Subject: rehabilitation glove for home use

Hello,

We make components for medical suppliers and have our own tool room and assembly lines. We now want a finished product: a soft robotic rehabilitation glove that opens and closes a hand left weak by a stroke. We expect to sell 20,000 sets a year. The first is for right hands 160 to 185 mm long. Smaller and larger sizes will follow, and should reuse as many tools as possible.

A helper must be able to fit it on a limp, curled hand, and nothing hard may lie in the palm, where objects are held. Each finger should go from straight to 180° of total bend, and the thumb to 150°. A full stroke may take 15 s, with at least 0.08 N·m at each joint, both ways. The gloved hand should hold a 0.2 kg glass, shared by four fingers. Therapists want to train any digit alone. Use is half an hour a day for two years.

We want no electricity on the hand. On stop, fault or power loss every digit must be let go within 5 s, and stopping must not hang on software. The set will be assessed to IEC 60601-1.

Whatever does not ride on the hand stands on a table. It must fit within 150 x 150 x 65 mm with its connection unplugged, leave the hand 0.8 m of reach, and survive a cup of tea spilled on top.

It runs from our USB-C adapter (5 V, 2 A, plug body 12.35 x 6.5 mm) and draws 4.5 W at most. Our sensing glove for the healthy hand plugs in with a 3.5 mm jack.

The set, with the 70 mm massage ball we pack, should weigh under 600 g and cost us no more than 45 euros to make.

Regards

The designer's answer:

## What a weak hand asks of each joint

The hardest static case is a straight finger with its share of the glass. A quarter of 0.2 kg is 0.49 N, 104 mm from the first bend: 0.051 N·m. The finger's own length of glove, about 25 g at half that distance, adds 0.013. So holding takes about 0.065 N·m besides the weight of the finger itself, and moving a stiff joint takes 0.08 N·m, both ways.

The back of a finger lies about 9 mm from its joint axes. Over 180° it gains π x 9 = 28 mm, and the glove must follow. Half an hour a day at 20 s a cycle gives about 65,000 cycles in two years.

## Moving five digits with nothing hard in the palm

| Choice | Option | Result |
|---|---|---|
| Drive | Tendons and motors | 0.08 N·m at 9 mm is 9 N on a cord, and those that close the hand need hard guides on the palm side; training digits singly needs five motors |
| | Rubber tubes that curl under pressure | Close well, but open only by their own spring |
| | **Bellows on the backs, pressure and vacuum** | Push and pull with one air line |
| One digit alone | A solenoid for each digit | Five more, even held at half power, add 2.75 W to the 3.95 W that the rest takes, against 4.5 W allowed, and need coils on the hand or five hoses |
| | **A hand valve for each digit** | No power, one hose, a cheap bought part |
| Bellows | One long blowing for each digit | Fewer welds, but new long moulds for every size |
| | **Short lengths, welded** | Three moulds serve every digit; another size adds or drops lengths |

The cost aim also speaks for hand valves and a single pump.

## Sizing the bellows

The fingers lie 23.5 mm apart. A bellows 19 mm over its crests leaves 4.5 mm to the next. With 10 mm roots its mean diameter is 14.5 mm, or 165 mm². Its axis lies 13.5 mm above the line of bend.

- Closing at +80 kPa: 0.08 x 165 = 13 N, or 0.18 N·m.
- Opening at -50 kPa: 0.05 x 165 = 8 N, or 0.11 N·m.

The folds' own stiffness comes off these. I estimate that at least 0.1 N·m remains over a hand's range. A 15 mm bellows with 8 mm roots, set 2 mm lower, would open with only 0.05 x 104 x 11.5 = 0.06 N·m, which is too little.

Anchors stand 16 mm apart. Between two 8 mm collars, a straight digit leaves 8 mm for four folds, or 2 mm each. A crest of 1 mm radius is 2 mm thick, so the folds close just as the finger comes straight. At 50° the same length is 20.6 mm along its axis. Most lengths are blown at 27°, where it is 14.9 mm, so the folds work about equally both ways. Thumb and little finger have fewer lengths, and most of theirs get 33°; most of the index's get 22.5°, so it rests more open.

## Holding bellows to cloth that stretches

Each length ends on an anchor sewn to stretch tape. Stitching keeps within 3.5 mm of the anchor's middle, so 9 mm of cloth is free to stretch between two anchors. At an assumed 3 N/mm, 13 N stretches it by about 4 mm, which covers most of the 28 mm over a finger. The rest is sliding in the fingertip pocket, which is about 48 mm deep and spans the last two lengths.

Once a digit is straight, the anchors' flanges butt and carry the 8 N push, so the cloth does not have to.

Hard clips slide into the anchors after sewing: a base block, collars and a tip cap. The bellows then snaps in from the side. Seams are therefore sewn flat, without hard parts under the needle.

The wrap opens flat, so the hand is laid in, and only the fingertips are pushed into their pockets. One wing's hook patch grips the other wing's loop face, and a 20 mm strap runs past the thumb to the back of the hand.

## One hose, five valves

A 4 x 7 mm hose about 1 m long feeds a manifold on the cuff. Four outlets at 10 mm pitch serve the fingers; the far end serves the thumb. The valve handles are 25 mm across, so the valves stand in two rows. No tube bends tighter than three times its diameter. The hose plug holds with about 20 N and its barb with over 25 N (both estimates), so a straight tug frees the plug first.

A two-way valve, once shut, would lock the air in its digit, and no stop could let that go. So these are three-way: shut, each opens its digit to the room through a hole in its side. Ports of 2.2 mm, as wide as the airway, would reach 18° each way round the 7 mm plug, and body and plug together 37°. Halfway through the 90° turn the digit would be closed off for 17°. Ports of 3.2 mm reach 27° each, together 54°, so at 45° the digit is open to both line and room, by about 0.7 mm² to the room. In the body they are wider than the passages behind them, which straight cores cannot shape, so the maker has to cut them from inside. The valves are bought to drawing and cost somewhat more than two-way ones.

## The table unit and its stop

A bought 5 V diaphragm pump gives 3 L/min, +100 kPa and -55 kPa. One three-port valve sends its outlet to the glove, another its inlet. A third, normally open valve vents the line when its current stops. At full power, pump, one three-port valve, vent valve and controller would take 2.5 + 1.1 + 0.75 + 0.15 = 4.5 W, which leaves nothing for the sensor, and from standstill the pump alone can take 1.3 A or 6.5 W. So the controller first switches the three-port valve, then holds it at half power and starts the pump gently. Running takes 2.5 + 0.55 + 0.75 + 0.15 = 3.95 W.

The start/stop key works a latch that feeds all drives. The controller can clear the latch but not set it. A pressure sensor ends each stroke.

The keys lie under one film without a hole, against spills. Tea running off the back would land on the two plugs there, so a brow on the lid, 60 mm long and 4 mm high, leads it past them. If 0.2 litres run off the top's 455 mm edge in 2 s, they flow less than 3 mm deep. The pump sits in a rubber sleeve, and one bar clamps it and both three-port valves.

## Materials and processes at 20,000 sets

| Pieces | Material | Process | What it asks of the shape |
|---|---|---|---|
| Wrap, strap, hook pieces | Fabric: knit-faced neoprene, hook tape | Steel-rule die | Flat outlines |
| Pockets | Fabric | Stretched over a pad, punched | 3.5 mm sewing allowance |
| 37 anchors | TPU | Injection moulding, one slide | Slot open to one side |
| 32 bellows lengths | PP, a soft grade with EPDM rubber | Blow moulding | Only the outside holds a size, so clips grip the outside |
| Collars, caps, blocks, nipples, end plugs, manifold | PP | Injection moulding | 0.6° draft on the clips; nipples and plugs weld to the bellows |
| Hose plug, air socket | Acetal | Injection moulding | Sealing bore without a seam |
| Shells, clamp bar | ABS | Injection moulding | 2 mm shell walls, 1.5° draft |
| Film; keypad | PVC; silicone | Hot forming; pressing | Raised keys; one mat |
| Pump sleeve; coil pads | EPDM; foam | Sawn tube; steel-rule die | Plain sections |
| Control board | FR4 | Routed panel, parts soldered on | Flat, 72 x 90 mm |
| Tapes for binding and digits, pump, air valves, hand valves, sensor, tubes, fittings, screws | – | Bought | – |

## Order of assembly and service

1. Bind the wrap; sew on hook patch and strap.
2. Sew on finger tapes, anchors, then pockets, all flat.
3. Slide in the clips. Weld each digit's nipple, lengths and end plug into one tube, test it for leaks and snap it in.
4. Build the air lines outward from the nipples; tack the manifold on last.
5. Lay pump and valves in the bottom shell, pipe and clamp them.
6. Fit film, keypad and board to the lid. Stand the lid on the base's front edge while the sensor tube is connected. The four plugged leads and the 195 mm tube are long enough for that. Close with four screws from below.

A leaking digit unclips and is replaced whole. The case opens with the same four screws.

## Check against the brief

| Target | Verdict |
|---|---|
| Hands 160 to 185 mm | To be tested; by usual finger proportions, fingertips reach at least 13 mm into the pockets |
| Limp hand, nothing hard in the palm | Palm met, as all hard pieces sit on the back, though wrap, hook patch and strap cross it and pockets cover the fingertips, which dulls touch; fitting to be tested |
| 180° fingers, 150° thumb | Bending met in travel: 250° at the little finger, 200° at the thumb, the tip lengths not counted. Coming fully straight is to be tested on moulded lengths: four 2 mm crests just fill the 8 mm between collars, with nothing to spare |
| 0.08 N·m both ways | To be tested; opening has the thinner margin |
| 0.2 kg over four fingers | To be tested; one straight finger could not carry it alone |
| 15 s a stroke | To be tested; estimate 5 to 13 s |
| Any digit alone | Met, by hand valves |
| Two years' use | To be tested; life of the folds is not worked out, and the pump's maker has to confirm up to 365 hours of running |
| No electricity on the hand | Met |
| Every digit free in 5 s | To be tested; digits open to the line vent in an estimated 2 s, all through the vent valve's 0.8 mm² seat. One whose hand valve is shut is open to the room already, and one left halfway has about 0.7 mm² to itself. But if the vent valve sticks shut, only turning the hand valves or pulling the hose plug frees the hand: **missed**. A second vent that opens without current must be added |
| Stop without software; IEC 60601-1 | Met for the stop key and power loss; a fault that the pressure sensor shows clears the latch through the controller, so by software: **missed**. A circuit without software must watch the pressure, and a pulse from the controller in case that hangs, and clear the latch itself; its limits have to be worked out, and it needs an analogue sensor of its own. Assessment to be done |
| 150 x 150 x 65 mm | Met: 120 x 136 x 60 mm with socket and brow |
| 0.8 m reach | Met: hose about 1 m |
| Spill on top | To be tested; side openings are not sealed, and tea running off the top can enter. The lid's brow leads it past the two at the back; the air socket's flange covers the front one, though not tightly. The floor's vents stand only 2 mm above the table, where a puddle can reach them. They need a raised rim or taller feet, and the side openings need seals |
| USB-C, 4.5 W; 3.5 mm jack | USB opening met, 13.4 x 7.6 mm; the jack's is 9.2 mm round, and the size of your plug's body is still to be asked; power met on paper, with 3.95 W and the sensor's small share. A second vent valve like the first would make that 4.7 W, so it must be held at half power, which gives about 4.3 W. Whether it and the three-port valve hold at half power, and what the pump takes as it starts, have to be tested |
| Under 600 g | To be weighed; estimate 515 g with ball |
| Tools for other sizes | Met for the moulded glove parts, in 16 mm steps; the wrap needs a new die |
| 45 euros | Not costed; served by hand valves, one pump and shared moulds. Parts and labour have to be priced before release |

The weak spots are my own trade-offs. Short lengths save moulds but need 37 welds a glove, each a possible leak. The hand valves save power and money, but a digit that is shut off hangs loose: it cannot be held straight while another is trained. Whether that suits the therapists is an open question to you.

The model that follows does not yet have the circuit that clears the latch without software, nor that circuit's sensor, nor a second vent, nor the seals at the side openings and the rim or taller feet for the floor's vents. All of these must be in before release.

design.py (build123d, millimetres) builds the pieces and their assembly, and ends with product, the parts list, where each made piece names the folder of its shop programs. Its other words: bodies: what moves as one, the first standing still; joins: how the copies of a body hold; joints: a tree, each at 0 in the pose drawn; holds_by: the pair that keeps a setting, or hand, or load; loose: taken away before the rest moves; flexible: thin and springy; stops: copies that meet at the end of a range; cables: drawn only; order: each copy with the way it comes from, and how far; show: about six seconds of the product at work; flexes: a piece that bends as the hinge; slings: cloth or cord fast to two bodies; yearly: how many are made in a year; spec: the ratings, loads, sizes and flows of such a product; drives: what moves each axis; tools: tool points with their payload. Part 1 of 2:

FILE: design.py
"""Soft robotic rehabilitation glove, right hand, lying on its back with the wrap open, and its pump unit."""
import math

from build123d import *


# Size M, for hands 160 to 185 long: the base anchors lie just behind the knuckles, and the middle finger's tip anchor over its nail.
PITCH = 16  # from anchor to anchor, on the cloth; straight, the folds are all but closed
SEAT = 3.5  # cloth that is sewn flat each side of an anchor's middle
RISE, HINGE_Z = 15, 1.5  # above the cloth: the bellows' axis, and the line about which each length is taken to bend
CURL, INDEX_CURL, SHORT_CURL, FULL_CURL = 27, 22.5, 33, 50  # degrees from anchor to anchor; thumb and little finger are the short digits
PAYLOAD_KG = 0.2

CREST_D, ROOT_D, NECK_D, FOLDS = 19, 10, 12, 4
CREST_R, ROOT_R = 1, 0.3
# A plain parison leaves 0.35 of wall in the crests, 0.6 in the roots and 1.7 in the necks, and the sums rest on that. Nothing fits in a bore;
# only the moulded outside holds a size. The wall is drawn evened out, and flat inside each crest
FOLD_WALL, NECK_WALL = 0.6, 0.9
WELD_D, WELD_BORE, WELD_L = 11, 9, 0.8  # each end is necked down, so that the weld's bead stays clear of the collar
PLUG_NECK_D, PLUG_NECK, BUTTON_T = 8, (1, 2.6), 2.7  # the end plug's groove, from and to, and its button

STRIP_W, STRIP_T, ANCHOR_W, ANCHOR_L, SOCKET_H = 21, 1.2, 15, 12, 4.7  # a flange to stitch through stands out on both sides of each socket
ROOT_L = 17  # cloth and base anchor lap so far on the wrap

# Collars, tip caps and base blocks of PP
COLLAR_W, COLLAR_L, COLLAR_H, COLLAR_MOUTH = 14, 8, 22.4, 10.6
FOOT_W, FOOT_Z, FOOT_TOP, LIP_L, LEG_W = 12, 2, 3.4, 1.5, 1.8  # T foot in the anchor's slot
FOOT_PLAY, CATCH_W, CATCH_H = 0.1, 4, 0.5  # the catch that keeps the foot in
CAP_W, CAP_R, CAP_FRONT, CAP_WALL, CAP_SLOT = 17, 7.5, 7, 1.5, 8.1
CAP_PARTING = PLUG_NECK[1] - 0.1
BLOCK_W, BLOCK_REAR, BLOCK_WALL, BLOCK_SLOT = 17, -14, 1.5, 12.6
KEY_D, KEY_MOUTH, KEY_Y, KEY_T = 7, 6.3, -6.5, 1.8  # bulkhead that holds the inlet nipple
BLOCK_FOOT = 2 * (KEY_Y - BLOCK_REAR)
NIPPLE_END = -15
DRAFT = 0.6

CLOTH_T, WRAP_T, POCKET_T, HOOK_T = 2, 3, 1.5, 1
FINGER_W, THUMB_W, THUMB_FLARE, TIP_OVERHANG = 23, 28, 10, 16
POCKET_SEAM, POCKET_FOOT_R, POCKET_H = 3.5, 1.8, 13  # allowance all round; the turn into it; height over the finger
WINDOW_D, WINDOW_AT = 7, 2  # behind the last collar
MOUTH_D, MOUTH_AT = 25, (15, 8)  # the punch that trims a pocket's mouth: behind the last collar but one, and above the cloth
BACK_Z = RISE + CREST_D / 2  # the glove lies on its base blocks
WRAP_Z = BACK_Z + CLOTH_T + WRAP_T / 2
SEAM_Y = 66  # the wrap's front edge
LEFT_FOLDS = [(54, -17, 12)]
RIGHT_FOLDS = [(40, 24, 7), (101, -54, 13)]
BINDING_W, BINDING_T = 5, 0.5
QUILT_ROWS, QUILT_SLOPE = [(33, -77, 125), (15, -74, 152)], -0.175  # rows of stitches across the wrap: y at its middle, from, to
CROSS_SEAM = [(100, 37), (60, -19)]  # its ends, on the right wing
STRAP_W, STRAP_START, STRAP_Y, STRAP_TURN, STRAP_TURN_R = 20, 148, -9, 60, 3  # root and turn, along the wrap

# Air lines. No tube is bent tighter than three times its diameter.
TUBE_D, TUBE_BORE, HOSE_D, HOSE_BORE = 6, 3, 7, 4
BARB_D, BARB_RIDGE, BARB_L, AIRWAY = 4, 4.6, 6, 2.2
HOSE_BARB_D, HOSE_RIDGE, HOSE_BARB_L, HOSE_WAY = 4.5, 5.6, 11, 2.8  # two ridges
MANIFOLD_L, MANIFOLD_D, OUTLET_PITCH, OUTLET_NECK = 40, 7, 10, 5
MANIFOLD_AT, MANIFOLD_SLOPE = (-3, -15), 3
VALVE_D, VALVE_HALF, PLUG_D, HANDLE_L, HANDLE_TOP, VALVE_TURN = 9.6, 11, 7, 25, 12, 90
VALVE_PORT = 3.2  # so wide that halfway through its turn a valve opens its digit to both line and room

# name: first anchor (x, y), heading, curl of each bellows before the tip's, which has CURL. The four fingers' pockets are alike, and so is the curl over them.
FINGER_PITCH, HAND_X = 23.5, -3
CURLS = {"index": [INDEX_CURL] * 5 + [CURL], "middle": [CURL] * 6, "ring": [CURL] * 6, "little": [SHORT_CURL] * 4 + [CURL]}
FINGERS = {name: ((HAND_X + (1.5 - k) * FINGER_PITCH, SEAM_Y), 0, curls) for k, (name, curls) in enumerate(CURLS.items())}
THUMB, GUSSETS = ((62, 44), -30, [SHORT_CURL] * 4), 2
DIGITS = {"thumb": THUMB, **FINGERS}
# name: middle, heading, slope, roll. The valves stand in two rows, so that each handle clears its neighbours however they are set
VALVES = {
    "thumb": ((48, 3.5, 17), -35, 8, -9),
    "index": ((20, 15.5, 17), -30, 16, -17),
    "middle": ((7, 29, 16.2), -10, 21, 5),
    "ring": ((-13, 13.5, 18), 20, 15, 14),
    "little": ((-31, 29, 16.5), 28, 20, 3),
}

BALL_ROLL = 65
BALL_AT, BALL_D, BALL_CORE, BALL_WALL, SPIKE_D, SPIKE_PITCH = (34, 213), 69, 56, 1.5, 4.4, 6.6


# Pump unit, beyond the hose's end
UNIT_AT = (-277, 170)
UNIT_W, UNIT_D, UNIT_R, UNIT_H = 120, 130, 26, 56
FOOT_H, SPLIT_Z, WALL, SHELL_DRAFT, LIP = 2, 46, 2, 1.5, 1.5
LID_T, LIP_PLAY = 2, 0.2
FLOOR_Z, CEILING_Z = FOOT_H + WALL, UNIT_H - LID_T
SCREW_D, SCREW_L, PILOT_D, CLEAR_D, BOSS_D = 2.9, 9.5, 2.3, 3.3, 6  # ISO 7049 tapping screw
SHELL_SCREWS = [(x, y) for x in (-42, 42) for y in (-47, 47)]
FEET = [(x, y) for x in (-28, 28) for y in (-48, 48)]
TOWER_Z, TOWER_D = 43, 9.2
VENTS, VENT_Y = [5 + 4.5 * k for k in range(-2, 3)], -38
PUMP_X, PUMP_Z, PUMP_D, MOTOR_D = 29, 21, 27, 24.4  # 370 size diaphragm pump
PUMP_Y = (-40, -10, 22)  # motor's end, head's start, head's end
PORT_X, PORT_D, PORT_RIDGE, PORT_L = 5.5, 3.2, 3.7, 5
SLEEVE_D, SLEEVE_WALL, SLEEVE_L = 31, 2.2, 24  # stretched over the pump, its wall is squeezed by 8 % in a seat of its own size
CLAMP_Y, CLAMP_W, CLAMP_T, CLAMP_FILLET = 2, 14, 3, 1.5
CLAMP_SCREWS = [(x, CLAMP_Y) for x in (51.5, 6.5, -31.5)]
SOLENOID_X, SOLENOID_Z, COIL_W, COIL_L, COIL_H, HEAD_L = (-5.5, -43.5), 12.5, 15, 20, 13, 9
CLAMP_Z, PAD_W, PAD_T = PUMP_Z, 12, 3  # foam pads on the coils, squeezed by a third
CROSS_X, CROSS_Y, TEE_Y, TEE_HALF, LINK_GAP = sum(SOLENOID_X) / 2, CLAMP_Y + (COIL_L + HEAD_L) / 2, -13, 7, 1
DUMP_HEAD, LUG_X, LUG_W, LUG_T = 2, 12, 8, 1  # the dump valve and its mounting lug
DUMP_Y, LUG_Z = TEE_Y - TEE_HALF - LINK_GAP - PORT_L - DUMP_HEAD - COIL_L / 2, SOLENOID_Z + COIL_H / 2 - LUG_T
DUMP_SCREW = (CROSS_X + LUG_X, DUMP_Y)
LINE_D, LINE_BORE, SENSE_D, SENSE_BORE = 5, 3, 4.5, 2.5
SENSE_LOOP = [(26, 49, 37), (7, -3, 36), (-48, 40, 30)]
SENSOR_AT, SENSOR_W, SENSOR_H, SENSOR_PORT = (-25, 6), 12, 7, 6.5  # XGZP6899D, with two ports in its side
SOCKET_D, SOCKET_FLATS, SOCKET_FLANGE, SOCKET_BORE, SOCKET_END = 11, 10, 13, 8, -6.5
NOSE_L, BEAD_D, ARM_W, ARM_T, HOOK_D = 4.6, 12.2, 5, 1.4, 11.2  # the plug hooks behind a bead on the socket's nose
O_RING_BORE, O_RING_CORD, O_RING_Y, PLUG_END, PLUG_FLANGE = 4.5, 2, -4.8, 11.5, 10.5
BOARD_W, BOARD_Y, BOARD_Z, BOARD_T, BOARD_R = 72, (-28, 62), 42.6, 1.6, 2
BOARD_TOP = BOARD_Z + BOARD_T
SHADE_Z = BOARD_TOP + 1.6
BOARD_SCREWS = [(x, y) for x in (-31.5, 31.5) for y in (-23.5, 46)]
KEYS = [(0, 8, 16), *[(15 * k - 22.5, -8, 13) for k in range(4)]]  # x, y, diameter; start and stop in the middle
KEY_MAT, KEY_MAT_T, SWITCH_H = (62, 33, 1), 1, 5  # mat: width, depth, y of its middle
PLAY_OVER, PLAY_UNDER = 0.05, 0.2  # of each plunger
KEY_LEGS = [(-10, 13), (10, 13), (-15, -8), (15, -8)]
LAMPS = [*[(9 * k - 18, 24) for k in range(5)], (-9, 33), (9, 33)]  # five levels, two modes
LAMP_D, USB_X, JACK_X, JACK_Y, BUZZER_AT = 3, -12, 14, 56, (-20, 36)
LEADS = {load: 13 * k - 23.5 for k, load in enumerate(("solenoid B", "dump valve", "solenoid A", "pump"))}  # x of each lead's socket
LEAD_Y = BOARD_Y[0] + 6.5
OVERLAY_W, OVERLAY_D, OVERLAY_R, OVERLAY_T, PILLOW_H, PILLOW_SLOPE = 102, 112, 18, 0.25, 0.6, 15
BROW_L, BROW_T, BROW_H, BROW_Y = 60, 2, 4, 59  # on the lid, above the two plugs at the back
HOSE_RUN = [(-57, -10, 18), (-82, -4.5, 9), (-115, -7, 4), (-154, -12, 3.8), (-195, -16.5, 3.8)]
COIL_AT, COIL_R, COIL_TURNS, COIL_PITCH = (-250, 31), 50, 2.25, 8


def thumb_lane(ahead, right):
    """A point of the flat wrap, measured from the thumb's first anchor."""
    (x, y), heading, _ = THUMB
    s, c = math.sin(math.radians(-heading)), math.cos(math.radians(heading))
    return x + ahead * s + right * c, y + ahead * c - right * s


# Flat patterns: corners (x, y, radius)
NOTCH = THUMB_W / 2 + 0.6
BOUND_EDGE = [(-49, 90, 0), (-64, 70, 35), (-141, 58, 23), (-141, 7, 26), (-99, 1, 50), (-46, 17, 35), (-6, -17, 50), (55, -23, 120),
              (111, -54, 55), (164, -33, 28), (162, 7, 34), (102, 43, 14), (96, 73, 1)]
WRAP_OUTLINE = [*BOUND_EDGE[1:], (*thumb_lane(34, NOTCH), 1), (*thumb_lane(0, NOTCH), 0.5), (*thumb_lane(0, -NOTCH), 0.5),
                (48, SEAM_Y, 0.5), (-50.5, SEAM_Y, 0.5), (-51.5, 86.5, 0.5)]
HOOK_OUTLINE = [(-83, 59.5, 1.5), (-134, 52, 18), (-134, 13, 20), (-99, 8, 40), (-78, 15, 1.5)]


def drape(u, folds, back_folds=()):
    """Where station u of a flat lying along X comes to be, once it is folded. Folds are (start, angle, length), + up."""
    if u < 0:
        return Rot(0, 0, 180) * drape(-u, back_folds) * Rot(0, 0, 180)
    place, done = Location(), 0
    for start, angle, length in folds:
        if u <= start:
            break
        run, radius = min(u - start, length), length / math.radians(angle)
        place = place * Pos(start - done, 0, radius) * Rot(0, -angle * run / length, 0) * Pos(0, 0, -radius)
        done = start + run
    return place * Pos(u - done, 0, 0)


def on_wrap(u):
    return Pos(0, 0, WRAP_Z) * drape(u, RIGHT_FOLDS, LEFT_FOLDS)


def folded(flat, folds, back_folds=()):
    """The flat solid, folded about its middle plane z = 0."""
    zones = sorted([(s, s + n, a) for s, a, n in folds] + [(-s - n, -s, -a) for s, a, n in back_folds])
    ends = [-500, *(u for zone in zones for u in zone[:2]), 500]
    lay = lambda shape, u: drape(u, folds, back_folds) * Pos(-u, 0, 0) * shape
    slab = lambda a, b: flat.intersect(Solid.make_box(b - a, 600, 60, Plane((a, -300, -30)))).solids()
    cuts = lambda solid, u: solid.intersect(Face.make_rect(600, 60, Plane.YZ.offset(u))).faces()[0]
    solids = [lay(s, (a + b) / 2) for a, b in zip(ends[::2], ends[1::2]) for s in slab(a, b)]
    for a, b, angle in zones:
        for s in slab(a, b):
            stations = [a + (b - a) * k / 6 for k in range(7)]
            sections = [cuts(s, u) for u in stations]
            if all(abs(f.area - sections[0].area) < 1e-6 and abs(f.center().Y - sections[0].center().Y) < 1e-6 for f in sections):
                centre = (drape(a, folds, back_folds) * Pos(0, 0, (b - a) / math.radians(angle))).position
                solids.append(Solid.revolve(lay(sections[0], a), abs(angle), Axis(centre, (0, -angle, 0))))
            else:
                solids.append(Solid.make_loft([lay(f.outer_wire(), u) for f, u in zip(sections, stations)]))
    return solids[0].fuse(*solids[1:], tol=1e-4).clean()


def pattern(corners):
    """A flat pattern from its corners and their radii."""
    with BuildSketch() as sketch:
        with BuildLine():
            Polyline([c[:2] for c in corners], close=True)
        make_face()
        for x, y, radius in corners:
            if radius:
                fillet(sketch.vertices().sort_by_distance((x, y, 0))[0], radius)
    return sketch.sketch


def blank(corners, thickness):
    return Solid.extrude(Pos(0, 0, -thickness / 2) * pattern(corners).face(), (0, 0, thickness))


# ---------------------------------------------------------------- cloth

def tape_outline(width, length, flare=0):
    return [(0, -width / 2 - flare, 0), (length, -width / 2 - flare, 0), (length, width / 2, 0), (0, width / 2, 0)]


def cloth_radius(curl, depth=CLOTH_T / 2):
    """Of the cloth's bend between two anchors, so deep under its back."""
    return (PITCH / 2 - SEAT) / math.tan(math.radians(curl / 2)) - depth


def cloth_arc(curl):
    return math.radians(curl) * cloth_radius(curl)


def make_wrap():
    with BuildPart() as wrap:
        add(folded(blank(WRAP_OUTLINE, WRAP_T), RIGHT_FOLDS, LEFT_FOLDS))
    return wrap.part


def make_binding():
    """Stretch tape, folded over the wrap's free edge."""
    edge = pattern([*BOUND_EDGE, (60, 120, 0), (0, 120, 0)])
    with BuildPart() as flat:
        for out, height, mode in ((BINDING_T, WRAP_T / 2 + BINDING_T, Mode.ADD), (0, WRAP_T / 2, Mode.SUBTRACT), (-BINDING_W, WRAP_T, Mode.SUBTRACT)):
            with BuildSketch():
                add(edge)
                if out:
                    offset(amount=out, kind=Kind.INTERSECTION)
            extrude(amount=height, both=True, mode=mode)
        with BuildSketch():
            Polygon((-53.5, 52), (90, 52), (105, 62), (105, 140), (-53.5, 140), align=None)
        extrude(amount=WRAP_T, both=True, mode=Mode.SUBTRACT)
    with BuildPart() as binding:
        add(folded(flat.solid(), RIGHT_FOLDS, LEFT_FOLDS))
    return binding.part


def make_hook_patch():
    with BuildPart() as patch:
        add(blank(HOOK_OUTLINE, HOOK_T))
    return patch.part


def make_back_root(width):
    with BuildPart() as root:
        add(blank(tape_outline(width, ROOT_L), CLOTH_T))
    return root.part


def make_back(width, curl, flare=0):
    """A finger's back gains 28 mm as it bends through 180 degrees. The cloth gives 3 N/mm from anchor to anchor, so the
    bellows' thrust stretches a finger's by 23 mm, and the fingertip slides the rest in its pocket, which is 48 deep."""
    with BuildPart() as back:
        add(folded(blank(tape_outline(width, 2 * SEAT + cloth_arc(curl), flare), CLOTH_T), [(SEAT, curl, cloth_arc(curl))]))
    return back.part


def make_back_end(width, flare=0):
    end, half, r = 2 * SEAT + cloth_arc(CURL) + TIP_OVERHANG, width / 2, width / 2 - 0.5
    outline = [(0, -half - flare, 0), *[(end - r - 1, -half, 0)][:bool(flare)], (end, -half, r), (end, half, r), (0, half, 0)]
    with BuildPart() as back:
        add(folded(blank(outline, CLOTH_T), [(SEAT, CURL, cloth_arc(CURL))]))
    return back.part


# A pocket's X points to the fingertip and its Z away from the cloth; its origin lies under the tip's anchor.
def pocket_bend(curl):
    return Axis((-SEAT, 0, cloth_radius(curl, CLOTH_T)), (0, 1, 0))


def collar_before(curl):
    centre = pocket_bend(curl).position
    return Pos(centre) * Rot(0, curl, 0) * Pos(-SEAT, 0, -centre.Z)


LAST_COLLAR = collar_before(CURL)


def along_pocket(width, curl, section):
    """The solid that a section in YZ fills from behind the pocket's mouth, through the bends of curl and of the tip, and round its end."""
    centre = TIP_OVERHANG - width / 2
    with BuildPart() as run:
        for at, angle, back in ((LAST_COLLAR, curl, MOUTH_AT[0]), (Location(), CURL, SEAT)):
            collar = at * collar_before(angle)
            extrude(collar * Pos(SEAT, 0, 0) * section, amount=SEAT + back, dir=collar.x_axis.direction * -1)
            revolve(at * Pos(-SEAT, 0, 0) * section, pocket_bend(angle).located(at), angle)
        extrude(Pos(-SEAT, 0, 0) * section, amount=SEAT + centre, dir=(1, 0, 0))
        revolve(split(Pos(centre, 0, 0) * section, Plane.XZ, mode=Mode.PRIVATE), Axis((centre, 0, 0), (0, 0, 1)), 180)
    return run.part


def pocket_section(width, wall, beyond=0):
    """All under the pocket's inner face, or with wall its outer face; the allowance is drawn out, sideways and down, by beyond."""
    half, top = width / 2 - POCKET_SEAM + wall, POCKET_H - POCKET_T + wall
    side = [(width / 2 + beyond, -beyond), (width / 2 + beyond, wall), (half, wall), (half, top)]
    with BuildSketch(Plane.YZ) as section:
        Polygon(*side, *[(-y, z) for y, z in side[::-1]], align=None)
        fillet(section.vertices().filter_by(lambda v: abs(v.X) < width / 2 - 1 and v.Y < top - 1), POCKET_FOOT_R - wall)
        fillet(section.vertices().group_by(Axis.Y)[-1], min(half, top - POCKET_FOOT_R) - 0.5)
    return section.sketch


def pocket_punches(curl, window):
    """Place and diameter of each cut across a pocket."""
    mouth = LAST_COLLAR * collar_before(curl) * Pos(-MOUTH_AT[0], 0, MOUTH_AT[1])
    return [(mouth, MOUTH_D), (LAST_COLLAR * Pos(-WINDOW_AT, 0, POCKET_H), WINDOW_D)][:1 + window]


def make_pocket(width, curl, window=False):
    """One piece, overlocked to the cloth by its allowance along the digit's last two lengths."""
    with BuildPart() as pocket:
        add(along_pocket(width, curl, pocket_section(width, POCKET_T)))
        add(along_pocket(width, curl, pocket_section(width, 0, 1)), mode=Mode.SUBTRACT)
        for at, d in pocket_punches(curl, window):
            with Locations(at):
                Cylinder(d / 2, width + 2, rotation=(90, 0, 0), mode=Mode.SUBTRACT)
    return pocket.part


def strap_folds():
    """Sewn near the right wing's tip, the strap reaches across the palm and past the thumb to the back of the hand."""
    start, angle, length = RIGHT_FOLDS[1]
    ridge = lambda depth: length + math.radians(angle) * ((WRAP_T + CLOTH_T) / 2 + depth)
    folds, done = [], 0
    for run, turn, arc in ((STRAP_START - start - length, angle, ridge(0)), (start - STRAP_TURN, -180, math.pi * STRAP_TURN_R),
                           (start - STRAP_TURN, -angle, ridge(2 * STRAP_TURN_R))):
        folds.append((done + run, turn, arc))
        done += run + arc
    return folds


STRAP_L = strap_folds()[-1][0] + strap_folds()[-1][2] + strap_folds()[0][0]
STRAP_OUTLINE = [(0, -STRAP_W / 2, 1), (STRAP_L, -STRAP_W / 2, 8), (STRAP_L, STRAP_W / 2, 8), (0, STRAP_W / 2, 1)]
TAB_OUTLINE = [(-13, -7, 3), (13, -7, 3), (13, 7, 3), (-13, 7, 3)]


def make_strap():
    with BuildPart() as strap:
        add(folded(blank(STRAP_OUTLINE, CLOTH_T), strap_folds()))
    return strap.part


def make_hook_tab():
    with BuildPart() as tab:
        add(blank(TAB_OUTLINE, HOOK_T))
    return tab.part


# ---------------------------------------------------------------- actuators: Y toward the fingertip, Z away from the hand

def turned(rows, at=Location()):
    """A solid of revolution about Y from rows (y, diameter)."""
    outline = [(0, rows[0][0]), *((d / 2, y) for y, d in rows), (0, rows[-1][0])]
    return at * Solid.revolve(Face(Wire.make_polygon(outline)), 360, Axis.Y)


def next_anchor(curl):
    return Pos(0, PITCH / 2, 0) * Rot(-curl, 0, 0) * Pos(0, PITCH / 2, 0)


def folds_length(curl):
    """Of a bellows' axis between two collars."""
    return math.radians(curl) * (RISE + (PITCH - COLLAR_L) / 2 / math.tan(math.radians(curl / 2)))


def on_axis(t, curl):
    """The place on a bellows' axis, t past the collar at which it starts."""
    run, radius = min(max(t, 0), folds_length(curl)), folds_length(curl) / math.radians(curl)
    return Pos(0, COLLAR_L / 2, RISE - radius) * Rot(-math.degrees(run / radius), 0, 0) * Pos(0, t - run, radius)


def bellows_outline(curl, inside):
    """The rounds of the folds from neck to neck, each as points (its station, way ahead of that, diameter). Straight flanks join them."""
    wall = FOLD_WALL * inside
    fold = [(CREST_D / 2 - CREST_R, wall - CREST_R), (ROOT_D / 2 + ROOT_R, wall + ROOT_R)]  # height of the centre, radius: + in a groove
    rounds = [(NECK_D / 2 + ROOT_R, wall + ROOT_R), *(fold * FOLDS)[:-1], (NECK_D / 2 + ROOT_R, wall + ROOT_R)]
    step = folds_length(curl) / (2 * FOLDS)
    slopes = [0, *(math.atan2(b - a, step) + math.asin((ra - rb) / math.hypot(step, b - a)) for (a, ra), (b, rb) in zip(rounds, rounds[1:])), 0]
    return [[(k * step, r * math.sin(slope), 2 * (height - r * math.cos(slope))) for slope in (slopes[k] + (slopes[k + 1] - slopes[k]) * n / 4 for n in range(0, 5, 4 if inside and r < 0 else 1))]
            for k, (height, r) in enumerate(rounds)]


def bellows_form(curl, inside=False, shank=0):
    """The outside or the inside as a solid; its first neck is drawn out by shank."""
    neck, weld = (NECK_D - 2 * NECK_WALL, WELD_BORE) if inside else (NECK_D, WELD_D)
    end = [(COLLAR_L / 2 - WELD_L - 0.5, neck), (COLLAR_L / 2 - WELD_L, weld), (COLLAR_L / 2, weld)]
    runs = [[(0, -COLLAR_L / 2 - shank, weld)], *([(0, -t, d)] for t, d in end[1::-1]), *bellows_outline(curl, inside), *([(folds_length(curl), t, d)] for t, d in end)]
    rings = [[on_axis(t, curl) * Pos(0, ahead, 0) * Wire.make_circle(d / 2, Plane.XZ) for t, ahead, d in run] for run in runs]
    skins = [Shell.make_loft(run) for run in rings if len(run) > 1] + [Shell.make_loft([a[-1], b[0]], ruled=True) for a, b in zip(rings, rings[1:])]
    return Solid(Shell([Face(rings[0][0]), *(skin.face() for skin in skins), Face(rings[-1][0])])).fix()


def make_bellows(curl):
    """42 mm of wall lie in its folds, of which the full curl uses 30. A stroke strains the rounds by 10 to 20 %, and full pressure on a
    finger that is held straight by about 30."""
    with BuildPart() as bellows:
        add(bellows_form(curl))
        add(bellows_form(curl, inside=True), mode=Mode.SUBTRACT)
    return bellows.part


END_PLUG_ROOM = [(0, PLUG_NECK_D - 2.6), (PLUG_NECK[1] + BUTTON_T - 1.4, PLUG_NECK_D - 2.8)]


def make_end_plug():
    """Welded on the last neck. Its button lies between two walls of the tip cap, which take both push and pull"""
    start, end = PLUG_NECK
    with BuildPart() as plug:
        add(turned([(0, WELD_D), (start - 0.05, WELD_D), (start, PLUG_NECK_D), (end, PLUG_NECK_D), (end + 0.05, NECK_D), (end + BUTTON_T - 0.5, NECK_D),
                    (end + BUTTON_T - 0.1, NECK_D - 0.8), (end + BUTTON_T, 4)]))
        add(turned(END_PLUG_ROOM), mode=Mode.SUBTRACT)
    return plug.part


def anchor_slot(foot=COLLAR_L, middle=0):
    """T slot across the anchor, open on the side of the collar's mouth, where the foot rides over a catch."""
    seat = (FOOT_W + FOOT_PLAY) / 2
    with BuildPart() as slot:
        with BuildSketch(Plane.YZ.offset(-seat)):
            with Locations((middle, FOOT_Z)):
                Rectangle(foot + FOOT_PLAY, FOOT_TOP - FOOT_Z, align=(Align.CENTER, Align.MIN))
                Rectangle(foot - 2 * LIP_L + FOOT_PLAY, SOCKET_H, align=(Align.CENTER, Align.MIN))
        extrude(amount=2 * ANCHOR_W)
        with BuildSketch(Plane.XZ.offset(-middle)):
            Polygon((seat, FOOT_Z), (ANCHOR_W / 2, FOOT_Z), (seat + 0.4, FOOT_Z + CATCH_H), (seat, FOOT_Z + CATCH_H), align=None)
        extrude(amount=CATCH_W / 2, both=True, mode=Mode.SUBTRACT)
    return slot.part


def make_anchor(rear=PITCH / 2, front=PITCH / 2, foot=COLLAR_L, middle=0):
    """A socket on its flange. A digit's anchors lie end to end in a jig, and are bar-tacked to the flat cloth on both sides of each socket."""
    length = ANCHOR_L - middle + (foot - COLLAR_L) / 2
    with BuildPart() as anchor:
        with BuildSketch(Plane.XY.offset(STRIP_T)):
            with Locations((0, ANCHOR_L / 2)):
                RectangleRounded(ANCHOR_W, length, 1, align=(Align.CENTER, Align.MAX))
        extrude(amount=SOCKET_H - STRIP_T, taper=DRAFT)
        fillet(anchor.edges().group_by(Axis.Z)[-1], 0.6)
        with BuildSketch():
            with Locations((0, front)):
                RectangleRounded(STRIP_W, rear + front, 0.5, align=(Align.CENTER, Align.MAX))
        extrude(amount=STRIP_T)
        add(anchor_slot(foot, middle), mode=Mode.SUBTRACT)
    return anchor.part


def make_tip_anchor():
    return make_anchor(front=ANCHOR_L / 2 + 0.5)


def make_base_anchor():
    return make_anchor(ROOT_L, PITCH / 2, BLOCK_FOOT, KEY_Y)


def keyhole(d, mouth):
    """Seat of diameter d on the bellows' axis, with a mouth toward +X and its lead-in."""
    with BuildSketch() as sketch:
        with Locations((0, RISE)):
            Circle(d / 2)
            lip = math.sqrt(d * d - mouth * mouth) / 2 + 0.8
            side = [(0, mouth / 2), (lip, mouth / 2), (lip + 4, mouth / 2 + 0.9), (20, mouth / 2 + 0.9)]
            Polygon(*[(x, -z) for x, z in side], *side[::-1], align=None)
    return Plane.XZ * sketch.sketch


def foot_grooves(foot=COLLAR_L, middle=0, parting=0):
    """Leave the web of a T foot, and core it out to two legs."""
    with BuildPart() as grooves:
        for way in (-1, 1):
            for start, width in ((parting, FOOT_W - 2 * LEG_W), (middle + way * (foot / 2 - LIP_L), 2 * CAP_W)):
                with BuildSketch(Plane.XZ.offset(-start)):
                    with Locations((0, (FOOT_TOP + SOCKET_H) / 2)):
                        Rectangle(width, SOCKET_H - FOOT_TOP + 2 * abs(start - parting) * math.tan(math.radians(DRAFT)))
                extrude(amount=-way * foot, taper=-DRAFT)
    return grooves.solids()


def foot_blank(foot, middle, parting):
    """A T foot before it is grooved, drafted both ways from the parting."""
    with BuildPart() as stock:
        for way in (-1, 1):
            with BuildSketch(Plane.XZ.offset(-parting)):
                with Locations((0, FOOT_Z)):
                    Rectangle(FOOT_W, SOCKET_H - FOOT_Z + 0.5, align=(Align.CENTER, Align.MIN))
            extrude(amount=parting - middle - way * (foot / 2 - 0.02), taper=DRAFT)
    return stock.part


def make_collar():
    """The soft neck squeezes through its mouth with about 20 N."""
    half, foot = COLLAR_W / 2, [(FOOT_W / 2, FOOT_Z), (FOOT_W / 2, SOCKET_H), (COLLAR_W / 2, SOCKET_H)]
    with BuildPart() as collar:
        with BuildSketch(Plane.XZ) as profile:
            Polygon(*[(-x, z) for x, z in foot[::-1]], *foot, (half, COLLAR_H), (1 - half, COLLAR_H), (-half - 0.8, RISE + 2), (-half - 0.8, RISE - 2), (-half, RISE - 5), align=None)
            fillet(profile.vertices().group_by(Axis.Y)[-1], 0.8)
            with Locations((0, (SOCKET_H + RISE - NECK_D / 2) / 2)):
                RectangleRounded(COLLAR_W - 2 * LEG_W, 1.1, 0.5, mode=Mode.SUBTRACT)
        extrude(amount=COLLAR_L / 2, both=True, taper=DRAFT)
        extrude(keyhole(NECK_D, COLLAR_MOUTH), amount=COLLAR_L, both=True, taper=-DRAFT, mode=Mode.SUBTRACT)
        add(foot_grooves(), mode=Mode.SUBTRACT)
    return collar.part


def cap_room():
    """Room for the end plug's button, open to the side"""
    half, front = NECK_D / 2 + 0.2, CAP_FRONT - CAP_WALL
    with BuildPart() as room:
        with BuildSketch(Plane.YZ.offset(-half)):
            Polygon((CAP_PARTING, SOCKET_H + CAP_WALL), (front, SOCKET_H + CAP_WALL), (front, RISE + half), (CAP_PARTING, RISE + half), align=None)
        extrude(amount=2 * CAP_W, taper=-DRAFT)
        fillet(room.faces().sort_by(Axis.X)[0].edges().sort_by(Axis.Z)[-1], half - 0.2)
    return room.part


def make_tip_cap():
    with BuildPart() as cap:
        with BuildSketch(Plane.XZ.offset(-CAP_PARTING), mode=Mode.PRIVATE) as arch:
            with BuildLine():
                side = TangentArc((CAP_R - 0.03, RISE + 0.7), (0.03 - CAP_R, RISE + 0.7), tangent=(CAP_R - CAP_W / 2, RISE - SOCKET_H))
                Polyline(side @ 1, (-CAP_W / 2, SOCKET_H), (CAP_W / 2, SOCKET_H), side @ 0)
            make_face()
        extrude(arch.sketch, amount=CAP_FRONT - CAP_PARTING, dir=(0, 1, 0), taper=DRAFT)
        extrude(arch.sketch, amount=COLLAR_L / 2 + CAP_PARTING, dir=(0, -1, 0), taper=DRAFT)
        chamfer(cap.faces().sort_by(Axis.Y)[-1].edges().filter_by(lambda e: e.center().Z > SOCKET_H + 1), 0.5)
        add(foot_blank(COLLAR_L, 0, CAP_PARTING))
        add([*foot_grooves(parting=CAP_PARTING), cap_room()], mode=Mode.SUBTRACT)
        for y, d, mouth in ((CAP_PARTING, CAP_SLOT, CAP_SLOT), (PLUG_NECK[0] + 0.1, NECK_D, WELD_D)):  # slot in the bulkhead, and the seat into which the soft neck snaps
            extrude(Pos(0, y, 0) * keyhole(d, mouth), amount=COLLAR_L, dir=(0, -1, 0), taper=-DRAFT, mode=Mode.SUBTRACT)
        with BuildSketch(Plane.XZ.offset(CAP_WALL - CAP_PARTING)):  # cored out under the seat
            with Locations((0, (SOCKET_H + RISE - NECK_D / 2) / 2)):
                RectangleRounded(CAP_W - 3 * CAP_WALL, 1.2, 0.5)
        extrude(amount=COLLAR_L, taper=-DRAFT, mode=Mode.SUBTRACT)
    return cap.part


def block_rooms():
    """The base block's inside behind and before its bulkhead, with the slot in its side."""
    rooms, floor = [], SOCKET_H + BLOCK_WALL + 0.2
    for way in (-1, 1):
        with BuildPart() as room:
            with BuildSketch(Plane.XZ.offset(-KEY_Y - way * KEY_T / 2)):
                with Locations((0, floor)):
                    RectangleRounded(BLOCK_W - 2 * BLOCK_WALL - 0.3, BACK_Z - BLOCK_WALL - floor - 0.2, 0.8, align=(Align.CENTER, Align.MIN))
                with Locations((0, RISE)):
                    Rectangle(BLOCK_W, BLOCK_SLOT, align=(Align.MIN, Align.CENTER))
            extrude(amount=-way * 14, taper=-DRAFT)
        rooms.append(room.part)
    return rooms


def make_base_block():
    """Slides into the base anchor on a long T foot, once all sewing is done"""
    with BuildPart() as block:
        with BuildSketch(Plane.XZ.offset(-KEY_Y), mode=Mode.PRIVATE) as profile:
            with Locations((0, SOCKET_H)):
                Rectangle(BLOCK_W, BACK_Z - SOCKET_H, align=(Align.CENTER, Align.MIN))
            fillet(profile.vertices().group_by(Axis.Y)[-1], 1.5)
        extrude(profile.sketch, amount=KEY_Y - BLOCK_REAR, taper=DRAFT)
        extrude(profile.sketch, amount=KEY_Y - COLLAR_L / 2, taper=DRAFT)
        add(foot_blank(BLOCK_FOOT, KEY_Y, KEY_Y))
        add([*foot_grooves(BLOCK_FOOT, KEY_Y, KEY_Y), *block_rooms()], mode=Mode.SUBTRACT)
        extrude(Pos(0, KEY_Y, 0) * keyhole(KEY_D, KEY_MOUTH), amount=KEY_T, both=True, mode=Mode.SUBTRACT)
    return block.part


def barb(start, way=1, stem=BARB_D, ridge=BARB_RIDGE, length=BARB_L):
    """Rows of a hose barb that grows from start."""
    return [(start + way * y, d) for y, d in ((0, stem), (length / 2, stem), (length / 2, ridge), (length, stem - 0.5))][::way]


def hose_barb(start, way=1):
    """Two ridges hold the hose with over 25 N, so that a pull frees the plug first."""
    rows = ((0, HOSE_BARB_D), (3, HOSE_BARB_D), (3, HOSE_RIDGE), (6.5, HOSE_BARB_D), (7, HOSE_BARB_D), (7, HOSE_RIDGE), (HOSE_BARB_L, HOSE_BORE))
    return [(start + way * y, d) for y, d in rows][::way]


NIPPLE_BORE = [(NIPPLE_END, AIRWAY - 0.2), (KEY_Y + 2.2, AIRWAY), (KEY_Y + 2.8, WELD_BORE - 0.7), (0, WELD_BORE - 0.5)]


def make_nipple():
    """Inlet of a bellows, welded on its first neck. Its flanges take the thrust, and it snaps into the bulkhead between them"""
    rear, front = KEY_Y - KEY_T / 2 - 0.12, KEY_Y + KEY_T / 2 + 0.12
    with BuildPart() as nipple:
        add(turned([*barb(NIPPLE_END + BARB_L, -1), (NIPPLE_END + BARB_L + 0.2, NECK_D), (rear - 0.1, NECK_D), (rear, KEY_D), (front, KEY_D), (front + 0.1, NECK_D),
                    (front + 1.5, NECK_D), (front + 2, WELD_D), (0, WELD_D)]))
        add(turned(NIPPLE_BORE), mode=Mode.SUBTRACT)
    return nipple.part


# ---------------------------------------------------------------- air lines

OUTLETS = [OUTLET_PITCH * (k - 1.5) for k in range(4)]
THUMB_END, HOSE_END = MANIFOLD_L / 2 + BARB_L, MANIFOLD_L / 2 + HOSE_BARB_L
ALONG_X = Rot(0, 0, -90)
MAIN_BORES = {-90: [(0, AIRWAY - 0.1), (THUMB_END, AIRWAY + 0.15)], 90: [(0, HOSE_WAY - 0.4), (HOSE_END, HOSE_WAY)]}  # by heading
OUTLET_BORE = [(0, AIRWAY - 0.25), (OUTLET_NECK + BARB_L, AIRWAY)]


def make_manifold():
    half = MANIFOLD_L / 2
    with BuildPart() as manifold:
        rings = [(-half, MANIFOLD_D), (2 - half, MANIFOLD_D), (2 - half, 5.6), (-1, 5.6), (-1, MANIFOLD_D)]
        add(turned([*hose_barb(-half, -1), *rings, *[(-y, d) for y, d in rings[::-1]], *barb(half)], ALONG_X))
        Box(MANIFOLD_L - 2, 1.4, MANIFOLD_D - 0.2)
        Box(MANIFOLD_L - 2, MANIFOLD_D - 0.2, 1.4)
        for x in OUTLETS:
            add(turned([(0, 5), (OUTLET_NECK - 1, 5), (OUTLET_NECK - 1, MANIFOLD_D - 0.4), (OUTLET_NECK, MANIFOLD_D - 0.4), *barb(OUTLET_NECK)], Pos(x, 0, 0)))
        with Locations((0, 3, 0)):  # web between the outlets
            Box(3 * OUTLET_PITCH, 2 * OUTLET_NECK - 7, 1.2)
        add([turned(rows, Rot(0, 0, turn)) for turn, rows in MAIN_BORES.items()], mode=Mode.SUBTRACT)
        add([turned(OUTLET_BORE, Pos(x, 0, 0)) for x in OUTLETS], mode=Mode.SUBTRACT)
    return manifold.part


def make_valve_body():
    """Three-way stopcock: the line comes in at -Y, the digit's tube leaves at +Y, the vent opens at -X, and the plug stands along Z."""
    with BuildPart() as body:
        Cylinder(VALVE_D / 2, 11)
        with Locations((0, 0, 4.6), (0, 0, 3.2), (0, 0, -5)):
            Cylinder(VALVE_D / 2 + 0.3, 0.8)
        add(turned([*barb(BARB_L - VALVE_HALF, -1), *barb(VALVE_HALF - BARB_L)]))
        Cylinder(PLUG_D / 2, 11, mode=Mode.SUBTRACT)
        Cylinder(AIRWAY / 2, 2 * VALVE_HALF, rotation=(90, 0, 0), mode=Mode.SUBTRACT)
        Cylinder(VALVE_PORT / 2, VALVE_D - 1.6, rotation=(90, 0, 0), mode=Mode.SUBTRACT)
        Cylinder(VALVE_PORT / 2, VALVE_D, rotation=(0, -90, 0), align=None, mode=Mode.SUBTRACT)  # vent
        with Locations(Pos(0, 0, 5.5) * Rot(0, 0, 180)):  # stop for the plug's lug
            Cylinder(VALVE_D / 2, 1.4, arc_size=360 - 2 * VALVE_TURN, align=None)
            Cylinder(PLUG_D / 2, 1.4, align=None, mode=Mode.SUBTRACT)
    return body.part


def make_valve_plug():
    with BuildPart() as plug:
        with Locations((0, 0, -5.55)):
            Cylinder(PLUG_D / 2 - 0.02, 14, align=None)
            Cylinder(PLUG_D / 2 + 0.6, 1, align=(Align.CENTER, Align.CENTER, Align.MAX))
        with Locations((0, 0, 7)):
            Cylinder(VALVE_D / 2 - 0.3, HANDLE_TOP - 7, align=None)
        with Locations((0, 0, 5.6)):
            Cylinder(VALVE_D / 2 - 0.5, 1.4, arc_size=VALVE_TURN, align=None)
        with BuildSketch(Plane.XY.offset(HANDLE_TOP - 0.4)) as wings:
            tip = HANDLE_L / 2
            Polygon((2.6, 0), (1.6, tip), (-1.6, tip), (-2.6, 0), (-1.6, -tip), (1.6, -tip), align=None)
            fillet(wings.vertices().filter_by(lambda v: abs(v.Y) > 1), 1.4)
        extrude(amount=-3)
        with BuildSketch(Plane.XY.offset(HANDLE_TOP)):  # ridge along the wings
            SlotOverall(HANDLE_L - 2.5, 1.2, rotation=90)
        extrude(amount=-1)
        with Locations((0, 0, HANDLE_TOP)):
            Hole(2.8, 9)
        Cylinder(VALVE_PORT / 2, 2 * PLUG_D, rotation=(90, 0, 0), mode=Mode.SUBTRACT)
        Cylinder(VALVE_PORT / 2, PLUG_D, rotation=(0, 90, 0), align=None, mode=Mode.SUBTRACT)  # third leg: shut, it joins the digit to the vent
    return plug.part


def outward(at):
    """Tip and direction of a barb, whose Y points out of it."""
    return at.position, (at * Pos(0, 1, 0)).position - at.position


def tubing(path, ends, d, bore, length, ridge):
    """A tube along its path between two barbs, over which it swells."""
    grip, swell = length - 0.6, math.sqrt(d * d - bore * bore + ridge * ridge)
    sunk, middle = d - 0.2, (d + bore) / 2
    cuff = turned([(0.2 - grip, sunk), (2 - length, swell), (-2, swell), (-0.2, sunk)]) - turned([(-grip, middle), (0, middle)])
    with BuildPart() as tube:
        with BuildLine() as run:
            add(path)
            for at in ends:
                Line(at.position, (at * Pos(0, -grip, 0)).position)
        with BuildSketch(Plane(run.wire() @ 0, z_dir=run.wire() % 0)):
            Circle(d / 2)
            Circle(bore / 2, mode=Mode.SUBTRACT)
        sweep(path=run.wire())
        add([at * cuff for at in ends])
    return tube.part


def branch_path(start, end):
    """Two arcs from barb to barb, which meet halfway."""
    (a, out), (b, back) = outward(start), outward(end)
    span, turn = b - a, out - back
    reach = span.dot(span) / (span.dot(turn) + math.sqrt(span.dot(turn) ** 2 + (4 - turn.dot(turn)) * span.dot(span)))
    middle = (a + b + (out + back) * reach) / 2
    with BuildLine() as path:
        first = TangentArc(a, middle, tangent=out)
        TangentArc(middle, b, tangent=first % 1)
    return path.wire()


def make_branch(start, end):
    return tubing(branch_path(start, end), (start, end), TUBE_D, TUBE_BORE, BARB_L, BARB_RIDGE)


def make_ball():
    core = BALL_CORE / 2
    rings = round(math.pi * core / (SPIKE_PITCH * 0.87))
    with BuildPart() as ball:
        Sphere(core)
        spike = Solid.make_cone(SPIKE_D / 2, 0.5, BALL_D / 2 - core + 0.4, Plane((0, 0, core - 0.4)))
        places = []
        for k in range(rings + 1):
            count = max(int(2 * math.pi * core * math.sin(math.pi * k / rings) / SPIKE_PITCH), 1)
            places += [Rot(0, 0, 360 * (j + 0.5 * (k % 2)) / count) * Rot(0, 180 * k / rings, 0) for j in range(count)]
        add([place * spike for place in places], clean=False)
        Sphere(core - BALL_WALL, mode=Mode.SUBTRACT)
    return ball.part


# ---------------------------------------------------------------- pump unit: its front is -Y

def shell_body(z, inset, radius):
    """A drafted half of the case, from the split to height z, less inset all round."""
    with BuildPart() as body:
        with BuildSketch(Plane.XY.offset(SPLIT_Z)):
            RectangleRounded(UNIT_W - 2 * inset, UNIT_D - 2 * inset, UNIT_R - inset)
        extrude(amount=z - SPLIT_Z, taper=SHELL_DRAFT)
        if radius:
            fillet(body.faces().sort_by(Axis.Z)[-(z > SPLIT_Z)].edges(), radius)
    return body.part


def post(x, y, root, end, d, draft=DRAFT):
    """A boss or a core pin from height root to end, where it is d across."""
    wide = d + 2 * abs(end - root) * math.tan(math.radians(draft))
    return Solid.make_cone(wide / 2, d / 2, abs(end - root), Plane((x, y, root), z_dir=(0, 0, end - root)))


def rib(x, y, length, thickness, top):
    with BuildPart() as wall:
        with BuildSketch(Plane.XY.offset(top)):
            with Locations((x, y)):
                Rectangle(length, thickness)
        extrude(amount=FLOOR_Z - 0.5 - top, taper=-DRAFT)
    return wall.part


def wall_openings():
    """For the air socket, a USB Type-C plug (12.35 x 6.5 overmould) and a 3.5 mm jack plug; the split runs through all three."""
    with BuildPart() as openings:
        with BuildSketch(Plane.XZ.offset(UNIT_D / 2 - WALL - 0.5)):
            with Locations((CROSS_X, SPLIT_Z)):
                Circle(SOCKET_D / 2 + 0.15)
                Rectangle(SOCKET_FLATS + 0.25, 2 * SOCKET_D, mode=Mode.INTERSECT)
        extrude(amount=WALL + 1)
        with BuildSketch(Plane.XZ.offset(-UNIT_D / 2 - 0.5)):
            with Locations((USB_X, SPLIT_Z)):
                RectangleRounded(13.4, 7.6, 1.5)
            with Locations((JACK_X, SPLIT_Z)):
                Circle(4.6)
        extrude(amount=WALL + 1)
    return openings.solids()


def base_holes():
    """All that is cored from below: counterbores and vents."""
    holes = [post(x, y, FOOT_H - 1, TOWER_Z - WALL, 6.4).fuse(post(x, y, TOWER_Z - WALL, TOWER_Z, CLEAR_D)) for x, y in SHELL_SCREWS]
    with BuildPart() as vents:
        with BuildSketch(Plane.XY.offset(FLOOR_Z)):
            with Locations([(x, VENT_Y) for x in VENTS]):
                SlotOverall(24, 2, rotation=90)
        extrude(amount=-WALL - 1)
    return holes + vents.solids()


def make_base():
    with BuildPart() as base:
        add([shell_body(FOOT_H, 0, 6), shell_body(SPLIT_Z + LIP, (WALL + LIP_PLAY) / 2, 0)])
        add([shell_body(FLOOR_Z, WALL, 6 - WALL), shell_body(SPLIT_Z + 2 * LIP, WALL, 0)], mode=Mode.SUBTRACT)
        add([post(x, y, FLOOR_Z - 0.5, TOWER_Z, TOWER_D) for x, y in SHELL_SCREWS])
        bosses = [*((x, y, CLAMP_Z) for x, y in CLAMP_SCREWS), (*DUMP_SCREW, LUG_Z)]
        coils = [*((x, CLAMP_Y) for x in SOLENOID_X), (CROSS_X, DUMP_Y)]
        add([post(x, y, FLOOR_Z - 0.5, top, BOSS_D) for x, y, top in bosses])
        for side in (-6, 6):
            add(rib(PUMP_X, CLAMP_Y + side, SLEEVE_D + 1, 1.1, PUMP_Z - 5))  # the pump's cradle
            add([rib(x, y + side, COIL_W + 4, 1.1, SOLENOID_Z - 2) for x, y in coils])
        add([rib(x, CLAMP_Y + side * (COIL_L / 2 + 0.85), 8, 1.1, SOLENOID_Z - under) for x in SOLENOID_X for side, under in ((-1, 3), (1, 5.7))])
        add([rib(PUMP_X, y, 20, 1.1, PUMP_Z - 7) for y in (PUMP_Y[1] - 1.1, PUMP_Y[2] + 1.1)])  # stops before and behind the pump's head
        with Locations((PUMP_X, CLAMP_Y, PUMP_Z)):
            Cylinder(SLEEVE_D / 2, SLEEVE_L, rotation=(90, 0, 0), mode=Mode.SUBTRACT)
            Cylinder(MOTOR_D / 2 + 0.6, SLEEVE_L + 6, rotation=(90, 0, 0), mode=Mode.SUBTRACT)
        with BuildSketch(Plane.XY.offset(SOLENOID_Z - COIL_H / 2)):
            with Locations(coils):
                Rectangle(COIL_W + 0.4, COIL_L - 2)
        extrude(amount=COIL_H / 2, taper=-DRAFT, mode=Mode.SUBTRACT)
        add([post(x, y, top, FLOOR_Z, PILOT_D - 0.2, 0.5) for x, y, top in bosses], mode=Mode.SUBTRACT)
        add([*base_holes(), *wall_openings()], mode=Mode.SUBTRACT)
        for opening in wall_openings():  # the lip stops at each opening
            extrude(section(opening, Plane.XY.offset(SPLIT_Z), mode=Mode.PRIVATE), amount=2 * LIP, dir=(0, 0, 1), mode=Mode.SUBTRACT)
    return base.part

def make_lid():
    with BuildPart() as lid:
        add(shell_body(UNIT_H, 0, 3.5))
        add([shell_body(CEILING_Z, WALL, 1.5), shell_body(SPLIT_Z + LIP + 0.3, (WALL - LIP_PLAY) / 2, 0)], mode=Mode.SUBTRACT)
        with BuildSketch(Plane.XY.offset(UNIT_H + BROW_H)):  # the brow leads spilled tea past the plugs
            with Locations((0, BROW_Y)):
                RectangleRounded(BROW_L, BROW_T, 0.8)
        extrude(amount=-BROW_H - 0.5, taper=-SHELL_DRAFT)
        fillet(lid.edges().group_by(Axis.Z)[-1], 0.5)
        for screws, end in ((SHELL_SCREWS, TOWER_Z), (BOARD_SCREWS, BOARD_TOP)):
            add([post(x, y, CEILING_Z + 0.5, end, BOSS_D) for x, y in screws])
            add([post(x, y, end, CEILING_Z + 0.3, PILOT_D - 0.1, 0.5) for x, y in screws], mode=Mode.SUBTRACT)
        with BuildSketch(Plane.XY.offset(UNIT_H)):
            RectangleRounded(OVERLAY_W + 0.8, OVERLAY_D + 0.8, OVERLAY_R + 0.4)
        extrude(amount=-OVERLAY_T, mode=Mode.SUBTRACT)
        add([post(x, y, CEILING_Z + 0.5, SHADE_Z, LAMP_D + 2.2) for x, y in LAMPS])  # each lamp shines up a tube of its own
        add([post(x, y, SHADE_Z, UNIT_H, d) for x, y, d in (*KEYS, *((x, y, LAMP_D) for x, y in LAMPS))], mode=Mode.SUBTRACT)
        add(wall_openings(), mode=Mode.SUBTRACT)
    return lid.part


def pillows(z):
    """The embossed keys, standing on height z."""
    return [post(x, y, z, z + PILLOW_H, d - 4.7, 90 - PILLOW_SLOPE) for x, y, d in KEYS]


def make_overlay():
    """Smoked soft vinyl film (300 MPa) without a hole, which seals the top against spills. The lamps shine through it, and its pillows are the keys."""
    with BuildPart() as overlay:
        with BuildSketch():
            RectangleRounded(OVERLAY_W, OVERLAY_D, OVERLAY_R)
        extrude(amount=OVERLAY_T)
        add(pillows(OVERLAY_T))
        add(pillows(0), mode=Mode.SUBTRACT)
    return overlay.part


def make_keypad():
    """Silicone plungers, 80 Shore A, on one mat, whose legs stand on the board. A key switches after 0.58 mm, just before its pillow is flat:
    with 2.3 to 3.3 N, of which the switch takes 1.6, and 6 MPa at most in the film."""
    under = CEILING_Z - KEY_MAT_T
    with BuildPart() as keypad:
        with BuildSketch(Plane.XY.offset(under)):
            with Locations((0, KEY_MAT[2])):
                RectangleRounded(*KEY_MAT[:2], 3)
        extrude(amount=KEY_MAT_T)
        add([post(x, y, CEILING_Z, CEILING_Z + 1, d - 0.6, 1.5) for x, y, d in KEYS])
        add([post(x, y, CEILING_Z, UNIT_H - OVERLAY_T + PILLOW_H - PLAY_OVER, 5, 2) for x, y, _ in KEYS])
        fillet(keypad.edges().group_by(Axis.Z)[-1], 0.8)
        add([post(x, y, under, BOARD_TOP + SWITCH_H + PLAY_UNDER, 5, 2) for x, y, _ in KEYS])
        add([post(x, y, under, BOARD_TOP, 3.4, 2) for x, y in KEY_LEGS])
    return keypad.part


def make_board():
    with BuildPart() as board:
        with BuildSketch():
            with Locations((0, sum(BOARD_Y) / 2)):
                RectangleRounded(BOARD_W, BOARD_Y[1] - BOARD_Y[0], BOARD_R)
            with Locations(BOARD_SCREWS):
                Circle(1.6, mode=Mode.SUBTRACT)
            with Locations((JACK_X, JACK_Y + 2.5), (JACK_X, JACK_Y - 4.5)):  # pegs of the 3.5 mm jack SJ-3523
                Circle(0.85, mode=Mode.SUBTRACT)
        extrude(amount=BOARD_T)
    return board.part


def clamp_band(inset):
    with BuildSketch() as sketch:
        with Locations((PUMP_X, PUMP_Z)):
            Circle(SLEEVE_D / 2 + inset)
            split(bisect_by=Plane.ZX.offset(PUMP_Z))
    return Plane.XZ.offset(-CLAMP_Y) * sketch.sketch


def make_clamp():
    """Holds the pump and both solenoids down. The sleeve pushes back with about 50 N a screw, which bends the ears to 10 MPa."""
    left, right, top = SOLENOID_X[1] - COIL_W / 2, CLAMP_SCREWS[0][0] + 4, CLAMP_Z + CLAMP_T
    with BuildPart() as clamp:
        with BuildSketch(Plane.XY.offset(CLAMP_Z)):
            with Locations(((left + right) / 2, CLAMP_Y)):
                RectangleRounded(right - left, CLAMP_W, 2)
        extrude(amount=CLAMP_T)
        extrude(clamp_band(CLAMP_T), amount=CLAMP_W / 2, both=True)
        fillet(clamp.edges().filter_by(Axis.Y).filter_by_position(Axis.Z, top - 0.1, top + 0.1).sort_by_distance((PUMP_X, CLAMP_Y, top))[:2], CLAMP_FILLET)
        extrude(clamp_band(0), amount=CLAMP_W, both=True, mode=Mode.SUBTRACT)
        with BuildSketch(Plane.YZ.offset(left)):  # draft on both edges
            for side in (-1, 1):
                edge = CLAMP_Y + side * CLAMP_W / 2
                Polygon(*[(edge, top), (edge + side, top), (edge + side, CLAMP_Z + 30), (edge - side * 0.5, CLAMP_Z + 30)][::side], align=None)
        extrude(amount=right - left, mode=Mode.SUBTRACT)
        with Locations([(x, y, top) for x, y in CLAMP_SCREWS]):
            Hole(CLEAR_D / 2, CLAMP_T)
    return clamp.part


PAD_OUTLINE = [(x * PAD_W / 2, y * PAD_W / 2, 1) for x, y in ((-1, -1), (1, -1), (1, 1), (-1, 1))]


def make_pad():
    with BuildPart() as pad:
        add(blank(PAD_OUTLINE, PAD_T))
    return pad.part


def make_sleeve():
    with BuildPart() as sleeve:
        Cylinder(SLEEVE_D / 2, SLEEVE_L, rotation=(90, 0, 0))
        Cylinder(SLEEVE_D / 2 - SLEEVE_WALL, SLEEVE_L, rotation=(90, 0, 0), mode=Mode.SUBTRACT)
    return sleeve.part


def port(at):
    """A small barb that grows along Y from at, and its bore."""
    return turned([(-1, PORT_D), *barb(0, 1, PORT_D, PORT_RIDGE, PORT_L)[1:]], at), turned([(-3, 2), (PORT_L, 2)], at)


PUMP_PORTS = [Pos(side * PORT_X, PUMP_Y[2], 0) for side in (-1, 1)]  # outlet, inlet
PUMP_TAGS = [(0, PUMP_Y[0] - 1.5, side * 8.5) for side in (1, -1)]
SOLENOID_PORTS = [Pos(0, COIL_L / 2 + HEAD_L, 0), Pos(6, (COIL_L + HEAD_L) / 2, 0) * ALONG_X]  # common, normally shut
SOLENOID_TAGS = [(side * 5, -COIL_L / 2 - 1.5, 0) for side in (1, -1)]


def make_pump():
    end, neck, head = PUMP_Y
    with BuildPart() as pump:
        add(turned([(end - 2, 7), (end, 7), (end, MOTOR_D - 1.5), (end + 1, MOTOR_D), (neck, MOTOR_D), (neck, PUMP_D), (head - 1, PUMP_D), (head, PUMP_D - 2)]))
        with Locations(PUMP_TAGS):
            Box(2.5, 3, 0.6)
        for nozzle, bore in map(port, PUMP_PORTS):
            add(nozzle)
            add(bore, mode=Mode.SUBTRACT)
    return pump.part


def solenoid(head, ports):
    """A coil with its valve head, its tags, and the vent behind it."""
    with BuildPart() as valve:
        Box(COIL_W, COIL_L, COIL_H)
        with Locations((0, COIL_L / 2, 0)):
            Box(12, head, 11, align=(Align.CENTER, Align.MIN, Align.CENTER))
        with Locations(SOLENOID_TAGS):
            Box(1.6, 3, 0.6)
        add(turned([(-COIL_L / 2 - 4, 4), (0, 4)]))
        add(turned([(-COIL_L / 2 - 4, 2), (0, 2)]), mode=Mode.SUBTRACT)
        for nozzle, bore in map(port, ports):
            add(nozzle)
            add(bore, mode=Mode.SUBTRACT)
    return valve.part


def make_solenoid():
    """Three-port valve: at rest its common port is open to the vent behind the coil."""
    return solenoid(HEAD_L, SOLENOID_PORTS)


def make_dump_valve():
    """Shut only while it has current. Without, it opens the glove to the room, and pressure or vacuum is gone in about 2 s."""
    with BuildPart() as valve:
        add(solenoid(DUMP_HEAD, [Pos(0, COIL_L / 2 + DUMP_HEAD, 0)]))
        with BuildSketch(Plane.XY.offset(LUG_Z - SOLENOID_Z)):
            SlotCenterToCenter(2 * LUG_X, LUG_W)
            split(bisect_by=Plane.YZ)
            with Locations((LUG_X, 0)):
                Circle(CLEAR_D / 2, mode=Mode.SUBTRACT)
        extrude(amount=LUG_T)
    return valve.part


def make_fitting(*turns):
    """A barbed tee or cross, with a leg at each of these turns from +Y."""
    with BuildPart() as fitting:
        Box(4.2, 4.2, 4.2)
        for nozzle, _ in (port(Rot(0, 0, turn) * Pos(0, TEE_HALF - PORT_L, 0)) for turn in turns):
            add(nozzle)
        Cylinder(1, 2 * TEE_HALF, rotation=(0, 90, 0), mode=Mode.SUBTRACT)
        add(turned([(-TEE_HALF, 1.9), (TEE_HALF if 0 in turns else 0, 1.9)]), mode=Mode.SUBTRACT)
    return fitting.part


SENSOR_PORTS = [Pos(side * 2, SENSOR_W / 2, SENSOR_H / 2) for side in (-1, 1)]  # to the glove, to the room


def make_sensor():
    with BuildPart() as sensor:
        Box(SENSOR_W, SENSOR_W, SENSOR_H, align=(Align.CENTER, Align.CENTER, Align.MIN))
        with GridLocations(1, 2.54, 1, 4):
            Box(SENSOR_W + 5.5, 0.5, 0.25, align=(Align.CENTER, Align.CENTER, Align.MIN))
        for at in SENSOR_PORTS:
            add(turned([(0, 2.4), (3.5, 2.4), (3.5, 3), (SENSOR_PORT, 2.4)], at))
            add(turned([(-3, 1), (SENSOR_PORT, 1)], at), mode=Mode.SUBTRACT)
    return sensor.part


# The air socket's Y points out of the case; y = 0 is the wall's outer face, and the plug's y = 0 lies NOSE_L further out.
SOCKET_ROOM = [(SOCKET_END - PORT_L, 1.8), (SOCKET_END + 1.5, 2), (SOCKET_END + 1.5, SOCKET_BORE - 0.1), (NOSE_L + 0.7, SOCKET_BORE + 0.1), (NOSE_L + 1.6, SOCKET_BORE + 1.2)]
PLUG_ROOM = [(-8, HOSE_WAY + 0.1), (PLUG_END, HOSE_WAY - 0.2), (PLUG_END + HOSE_BARB_L, HOSE_WAY)]
